People who build machine frames, guards and benches from aluminium profile often need to add a bracket after the frame is closed. The ends of the slot are then blocked. They need a slot nut with two threads that goes in anywhere along the slot, by hand or with a thin rod. It must stay where it is put, even in an upright slot, while the bracket and screws are picked up. It should bring its threads to the middle of the slot by itself, slide under a fingertip, and come out again without opening the frame. It must stay in one piece in handling. Some frames go through paint shops, so silicone is not allowed.

| Subject | Target or limit |
|---|---|
| Volume | 100,000 a year |
| Slot (given) | mouth 8.2 mm; lips 4.5 mm thick; floor 12.25 mm below the profile's face; 20 mm wide under the lips, narrowing at 45° to a floor 8 mm wide, 7 mm in some profiles |
| Screws (given) | two M4, class 8.8, 17 mm apart, tightened to 3 N m |
| Over-tightening | 4 N m on each screw without stripping or bending the nut |
| Working pull | 2 kN on each screw, straight out of the slot |
| Length | 35 mm at most, to stay hidden behind the bracket |
| Force to slide the loose nut | 0.5 to 2 N |
| Surroundings | workshop air with occasional condensation, -25 to +60 °C |

## Design

**Getting past the mouth**

The nut has to pass an 8.2 mm mouth and then be wider than it. A plain T-shaped bar slid in from the end is out, because the ends are closed. A nut that drops in lengthwise and turns a quarter about the screw axis works for one thread. With two M4 threads 17 mm apart it would be at least 21 mm long before any wall is added, and the slot is only 20 mm wide under the lips. Two single nuts would fit, but the user would then have two loose things to line up.

That leaves a bar that goes in on edge and rolls level about its long axis. Its thickness must pass the mouth, and its width must catch the lips. I choose 7.2 mm thick, which leaves 1.0 mm in the mouth, and 12.5 mm wide.

A rectangle of that size fails. The space under the lips is 12.25 - 4.5 = 7.75 mm deep. With the nut up against the lips its back lies 6.6 mm down, where a slot with an 8 mm floor is only 8 + 2 × 1.15 = 10.3 mm wide. The section therefore has to taper. It runs from 12.5 mm at the shoulders to a back laid out 4 mm wide, with convex R30 flanks that bulge only about 0.23 mm beyond a straight line. A much fuller flank would meet the 45° walls during the roll. Following the section through the roll, I estimate over 0.3 mm of room all round with an 8 mm floor and about 0.2 mm with a 7 mm floor. The tightest point comes some 6° from level, where the trailing shoulder passes one lip while the leading flank nears the 45° wall opposite. With a 7 mm floor the nut can still shift 0.55 mm sideways there. A section 0.07 mm over size all round, the most I allow, takes 0.2 mm of that and leaves 0.35 mm. A nut 13 mm wide could shift only 0.2 mm to begin with, so such a section would stick. Both floors need trying in real profile.

On the mouth side a low step, 7.7 mm wide and 0.6 mm high, drops between the lips and centres the threads, with nominally 0.25 mm of play a side. It is far lower than the 4.5 mm lip, so it never touches the bracket, and tightening pinches the lips between bracket and shoulders.

**What the screws do to the bar**

At 3 N m an M4 screw pulls about 3 / (0.2 × 0.004) = 3.75 kN; I use 4 kN. At 4 N m it is 5 kN.

With the nut centred, the lips bear from 4.1 mm off the centre line to 5.85 mm, where the edge radius starts. That is 1.75 mm a side over nearly 29 mm, or about 100 mm², so two screws at 4 kN press at 8,000 / 100 = 80 MPa. An 11.5 mm wide nut would roll in more easily, but would have only 1.25 mm a side and press at about 110 MPa. A 13 mm one would press at only 70 MPa, but could stick over a 7 mm floor. I chose 12.5 mm, which by my estimate rolls in over both floors for little more pressure.

The bar also bends across the slot, and its weakest section is the centre line, where the holes are. Each half of the nut has 14.5 mm of length, less 4 mm for the thread and 2.55 mm for half the pocket described below. That leaves 7.95 mm, 7.2 mm high, with a section modulus of about 68 mm³ after the countersinks. At worst the lips bear only at the shoulders' outer edges, 5.85 mm out, while the thread's load acts about 1.3 mm out. At 5 kN the stress is 2,500 × 4.55 / 68 = about 170 MPa. Mild steel S235 yields at 235 MPa. A nut 25 mm long would reach about 225 MPa, too near yield, so the length is 29 mm.

The threads run right through, with 4.8 mm countersinks at 90° on both faces. Down to the 3.3 mm core each is 0.75 mm deep, which leaves 7.2 - 2 × 0.75 = 5.7 mm of full thread. At the loosest fit about 45 mm² of steel is in shear, so 5 kN gives about 110 MPa, below the 136 MPa or so at which this steel yields in shear. The screw must be long enough to use the whole thread, yet stop short of the slot's floor.

**Staying put without a screw**

With the shoulders against the lips there is 1.15 mm between the nut's back and the slot's floor. Something springy has to fill that gap, yet disappear during the roll. A leaf spring would have to be fastened in the 12.2 mm between the countersinks, and its free end could snag. A bought ball plunger has a sleeve. At 6 mm across and level with the back, it would stand about 1 mm proud of the falling flanks and could foul the roll. So the ball sits straight in the body, midway between the threads.

It stands out 1.7 mm, so the floor presses it in by 0.55 mm. With ball height and shoulders both at their limits, 0.38 mm remains. The ball is 5 mm, and its centre lies 0.8 mm below the back. The rim that keeps it in is 4.74 mm across, a catch of 0.13 mm a side. A 4 mm ball standing out as far would have its centre only 0.3 mm down and a catch of 0.02 mm, which is no catch at all. A 6 mm ball pressed flush would come within 0.4 mm of the pocket's floor and leave the spring no room.

The pocket is 5.1 mm in diameter with a flat floor 0.8 mm thick. Its mouth is wider than the flat that remains after the R1.5 blends, so the rim runs out on the flanks. The ball is held by two arcs, one towards each thread.

The spring is 0.35 mm hard-drawn stainless steel wire, 1.4310 (close to grade 304), 4.5 mm outside, with three active coils and a free length of 7.5 mm. Its rate is 70,000 × 0.35⁴ / (8 × 4.15³ × 3) = 0.61 N/mm. The ball nests in the end coil, so the spring is 4.0 mm long at rest and 2.3 mm with the ball flush, giving about 2 N and 3 N. With closed ends it is solid at about 6 × 0.35 = 2.1 mm. When the ball is flush the nut's back meets the slot's floor and takes the push, so the spring is not crushed.

In the slot the ball pushes with about 2.5 N. Friction of 0.15 at the ball and at the shoulders holds 2 × 0.15 × 2.5 = 0.75 N, against a weight of 0.12 N. To take the nut out, the user presses it down 1.15 mm. The 0.6 mm step leaves the mouth and the nut rolls back.

**Making 100,000**

That volume uses about 3 km of bar a year, so the section is cold drawn through a shaped die and nobody mills a flank. Drawing asks for one solid section with radii on its corners, and I allow 0.07 mm on the outline. A single blank is awkward to hold for milling, so the bar is sawn into sticks of ten. The ten pockets are milled in a row, their depth taken from the back, and the nuts are parted off. Both threads are drilled, countersunk and tapped in a turn-over jig, slightly large to leave room for the coat. Tumbling breaks the edges and zinc plating deals with condensation.

The spring is coiled with closed ends. The ball is a bought 5 mm bearing ball in stainless steel 420.

Plating comes before assembly, so no bath is trapped in the pocket. The spring drops in, then the ball. A hollow punch shaped to the back leads the ball in, holds it down and closes the rim. Ball height, 1.7 ±0.1 mm, is gauged on every nut. Everything runs dry, so there is no silicone.

**Check against the brief**

- Volume: not costed; the processes are chosen for 100,000 a year.
- Entry and removal with closed ends: to be tested. With a 7 mm floor, a section at its upper limit keeps 0.35 mm of sideways play at the tightest point of the roll, by my estimate.
- Screws: met, two M4 threads 17 mm apart.
- Centring: met once the step is in the mouth. The nut then sits within 0.32 mm of the slot's middle with the section at its lower limit; drilling error in the threads adds to that.
- Over-tightening to 4 N m: to be tested. I calculate about 170 MPa in bending and 110 MPa in thread shear, both below yield, but a screw with less friction would pull harder. With a factor below about 0.16 instead of 0.2 the threads would pass yield, so the screws' friction has to be settled, or a stronger steel chosen, before release.
- Working pull of 2 kN: if all of it added to the 4 kN preload, the nut would see about 200 MPa in bending and 133 MPa in thread shear, the latter too close to its 136 MPa yield to count as a pass. The lips see roughly 2,000 × 5.0 / 98 = 100 MPa in bending, and 6 kN would exceed the 5.1 kN proof load of an M4 class 8.8 screw, so the profile's alloy or the screws may set the limit. The share of the pull that reaches the screws must be worked out, and the lips checked against the alloy's yield, before this is tested and released.
- Length: met, 29 mm.
- Sliding force, and hold in an upright slot: about 0.75 N by calculation, against the 0.5 to 2 N asked for; to be tested, since it rests on friction. Dry metal can exceed the 0.15 assumed, and above 0.4 the nut would slide too stiffly and need a softer spring.
- Surroundings: zinc and stainless steel suit them, and no plastic is used; corrosion to be tested. No silicone: met.
- Staying in one piece: to be tested. The catch is 0.10 to 0.17 mm a side within the limits of ball height. This is the most delicate feature, hence the gauging.

One habit is asked of the user. A push of about 2 N on one thread tips that end of the nut out of its centring, so the screws must be started lightly.

design.py (build123d, millimetres) builds the pieces and their assembly, and ends with product, the parts list, where each made piece names the folder of its shop programs. Its other words: bodies: what moves as one, the first standing still; joints: a tree, each at 0 in the pose drawn; holds_by: the pair that keeps a setting, or hand, or load; stops: copies that meet at the end of a range; springs: their two ends; order: each copy with the way it comes from, and how far; show: about six seconds of the product at work; set: formed after fitting; part_of: the larger machine; yearly: how many are made in a year; spec: the ratings, loads, sizes and flows of such a product; tolerances: datums, sizes and fits that matter, by piece.

FILE: design.py
"""Roll-in slot nut with two threads and a spring ball, lying ball up on its centring step."""
from math import sqrt

from build123d import *


# Cold-drawn section for profile slot I8: mouth 8.2, lip 4.5 thick, floor 12.25 under the face, 20 wide
# under the lips. The slot's 45 degree walls begin below a rounded corner and end on a floor 7 or more
# wide, which the stock 13.7 x 7 roll-in nuts for this slot need too. This slimmer section rolls in
# from a floor of 6 up, and passes 0.2 clear all round where it is 7.
LENGTH = 29
WIDTH = 12.5
HEIGHT = 7.2
STEP_WIDTH = 7.7
STEP_HEIGHT = 0.6  # with HEIGHT, sets how far the slot's floor presses the ball in
FLAT_WIDTH = 4
EDGE_HEIGHT = 0.6  # from the shoulder up to the flank
FLANK_RADIUS = 30  # kept shallow, to clear the slot's walls as the nut rolls in
BLEND_RADIUS = 1.5  # from the flank into the flat
EDGE_RADIUS = 0.4
STEP_RADIUS = 0.3
ROOT_RADIUS = 0.2
END_BREAK = 0.15
SECTION_TOLERANCE = 0.07  # plus or minus, on the whole drawn outline, from the flat on the back

# Two ISO metric coarse threads, class 6H after plating; they run through
THREAD = 4
PITCH = 0.7
THREAD_SPACING = 17
COUNTERSINK = 4.8  # 90 degrees; the same on the step side
THREAD_XS = (-THREAD_SPACING / 2, THREAD_SPACING / 2)

# Ball, midway between the threads. The slot's floor presses it in by 0.55, and by 0.38 at the least
BALL = 5
BALL_PROUD = 1.7  # also its stroke; +-0.1, gauged on every nut, which leaves the rim a catch of 0.1 to 0.17 a side
POCKET = 5.1  # flat-bottomed
FLOOR = 0.8  # under the pocket
RIM_DEPTH = 0.5  # of the staked rim
BALL_Z = HEIGHT + BALL_PROUD - BALL / 2
MOUTH = 2 * sqrt((BALL / 2) ** 2 - (HEIGHT - BALL_Z) ** 2)  # the rim closes onto the ball and stops it

# Compression spring, 2 N at rest and 3 N with the ball flush; the ball nests in its end coil
SPRING_WIRE = 0.35
SPRING_OUTER = 4.5
SPRING_COILS = 3
SPRING_FREE = 7.5
SPRING_INNER = SPRING_OUTER - 2 * SPRING_WIRE
SPRING_TOP = BALL_Z - sqrt((BALL / 2) ** 2 - (SPRING_INNER / 2) ** 2)
SPRING_FITTED = SPRING_TOP - FLOOR

THREAD_PULL = 4000  # newtons on each thread: the preload of a class 8.8 screw at 3 N m


def section():
    """Section of the drawn bar: step, shoulders, convex flanks and the flat on the back."""
    step, root = (STEP_WIDTH / 2, 0), (STEP_WIDTH / 2, STEP_HEIGHT)
    edge, foot = (WIDTH / 2, STEP_HEIGHT), (WIDTH / 2, STEP_HEIGHT + EDGE_HEIGHT)
    crest = (FLAT_WIDTH / 2, HEIGHT)
    radii = {step: STEP_RADIUS, root: ROOT_RADIUS, edge: EDGE_RADIUS, foot: EDGE_RADIUS, crest: BLEND_RADIUS}
    with BuildSketch() as sketch:
        with BuildLine():
            Polyline(crest, (0, HEIGHT), (0, 0), step, root, edge, foot)
            RadiusArc(crest, foot, FLANK_RADIUS)
        make_face()
        for corner, radius in radii.items():
            fillet(sketch.vertices().sort_by_distance(corner)[0], radius)
        mirror(about=Plane.YZ)
    return sketch.sketch


def make_body(mouth=MOUTH):
    """The nut itself. Until it is staked, its mouth is as wide as the pocket."""
    with BuildPart() as body:
        with BuildSketch(Plane.YZ):
            add(section())
        extrude(amount=LENGTH / 2, both=True)
        fillet(body.faces().filter_by(Axis.X).edges(), END_BREAK)
        # Threads, countersunk on the back and on the step
        for z, outward in ((HEIGHT, 1), (0, -1)):
            with Locations(*[Plane((x, 0, z), z_dir=(0, 0, outward)) for x in THREAD_XS]):
                CounterSinkHole(THREAD / 2, COUNTERSINK / 2, HEIGHT, counter_sink_angle=90)
        # Ball pocket; a hollow punch, shaped to the back, closes the rim into a conical seat
        # that runs out on the flanks. The punch's faint mark is left off
        with BuildSketch(Plane.XY.offset(FLOOR)):
            Circle(POCKET / 2)
        extrude(amount=HEIGHT - RIM_DEPTH - FLOOR, mode=Mode.SUBTRACT)
        with BuildSketch(Plane.XZ):
            Polygon((0, HEIGHT - RIM_DEPTH), (POCKET / 2, HEIGHT - RIM_DEPTH), (mouth / 2, HEIGHT), (0, HEIGHT),
                    align=None)
        revolve(axis=Axis.Z, mode=Mode.SUBTRACT)
    return body.part


def make_spring():
    with BuildPart() as spring:
        with BuildSketch():
            Circle(SPRING_OUTER / 2)
            Circle(SPRING_INNER / 2, mode=Mode.SUBTRACT)
        extrude(amount=SPRING_FITTED)
    return spring.part


def make_ball():
    with BuildPart() as ball:
        Sphere(BALL / 2)
    return ball.part


if __name__ == "__main__":
    assembly = Compound(children=[
        Location((0, 0, 0)) * make_body(),  # Body-1
        Location((0, 0, FLOOR)) * make_spring(),  # Spring-1
        Location((0, 0, BALL_Z)) * make_ball(),  # Ball-1
    ])

product = {
    "name": "Roll-in slot nut with two threads and a spring ball",
    "yearly": 100000,
    "part_of": "aluminium profile frame",
    "pieces": {
        "Body": {"folder": "body", "material": "mild steel S235", "finish": "zinc steel", "set": True},
        "Spring": {"folder": "spring", "material": "stainless steel 304", "finish": "stainless steel"},
        "Ball": {"bought": f"BALL {BALL}", "material": "stainless steel 420", "finish": "stainless steel"},
    },
    "bodies": {"nut": ["Body-1", "Spring-1"], "ball": ["Ball-1"]},
    # The ball also spins freely. It has no inner stop in the nut: the slot's floor presses it in
    # until it is flush and the nut's back takes the push
    "joints": [{"name": "press", "type": "slide", "on": "nut", "moves": "ball", "holds_by": "load",
                "at": [0, 0, BALL_Z], "axis": [0, 0, -1], "range": [0, BALL_PROUD]}],
    "stops": [{"joint": "press", "at": 0, "between": ["Ball-1", "Body-1"]}],
    "springs": [{"copy": "Spring-1", "from": ["nut", [0, 0, FLOOR]], "to": ["ball", [0, 0, SPRING_TOP]]}],
    "order": [
        {"put": ["Body-1"]},
        {"put": ["Spring-1"], "from": [0, 0, 1], "travel": 10},
        {"put": ["Ball-1"], "from": [0, 0, 1], "travel": 10},  # the punch's bore leads it in and holds it down
    ],
    "show": [
        {"move": {"press": BALL_PROUD}, "seconds": 1.8},
        {"move": {"press": 0}, "seconds": 1.2},
        {"move": {"press": BALL_PROUD}, "seconds": 1.8},
        {"move": {"press": 0}, "seconds": 1.2},
    ],
    "tolerances": {"Body": {
        "general": "ISO 2768-mK",
        "datums": [[THREAD_SPACING / 4, 0, HEIGHT], [-LENGTH / 2, 0, HEIGHT / 2]],
        "features": [
            # Sizes hold after plating
            {"at": [POCKET / 2, 0, HEIGHT / 2], "size": [-0.02, 0.05], "position": 0.4},
            {"at": [0, 0, FLOOR], "place": 0.05},
            {"at": [0, 0, 0], "place": SECTION_TOLERANCE},
            *[{"at": [0, side * (WIDTH + STEP_WIDTH) / 4, STEP_HEIGHT], "place": SECTION_TOLERANCE}
              for side in (-1, 1)],
        ],
    }},
    "spec": {
        "size": [LENGTH, WIDTH, HEIGHT + BALL_PROUD],
        "grams": 13,
        "celsius": [-25, 60],
        "mates": [["Body-1", "slot nut I8"],
                  *[["Body-1", f"M{THREAD}", [x, 0, 0], [0, 0, -1]] for x in THREAD_XS]],
        # The slot's lips bear these on the shoulders; profile and screws are left out
        "loads": [{"on": "Body-1", "newtons": THREAD_PULL, "way": [0, 0, -1], "at": [x, 0, HEIGHT / 2]}
                  for x in THREAD_XS],
    },
}
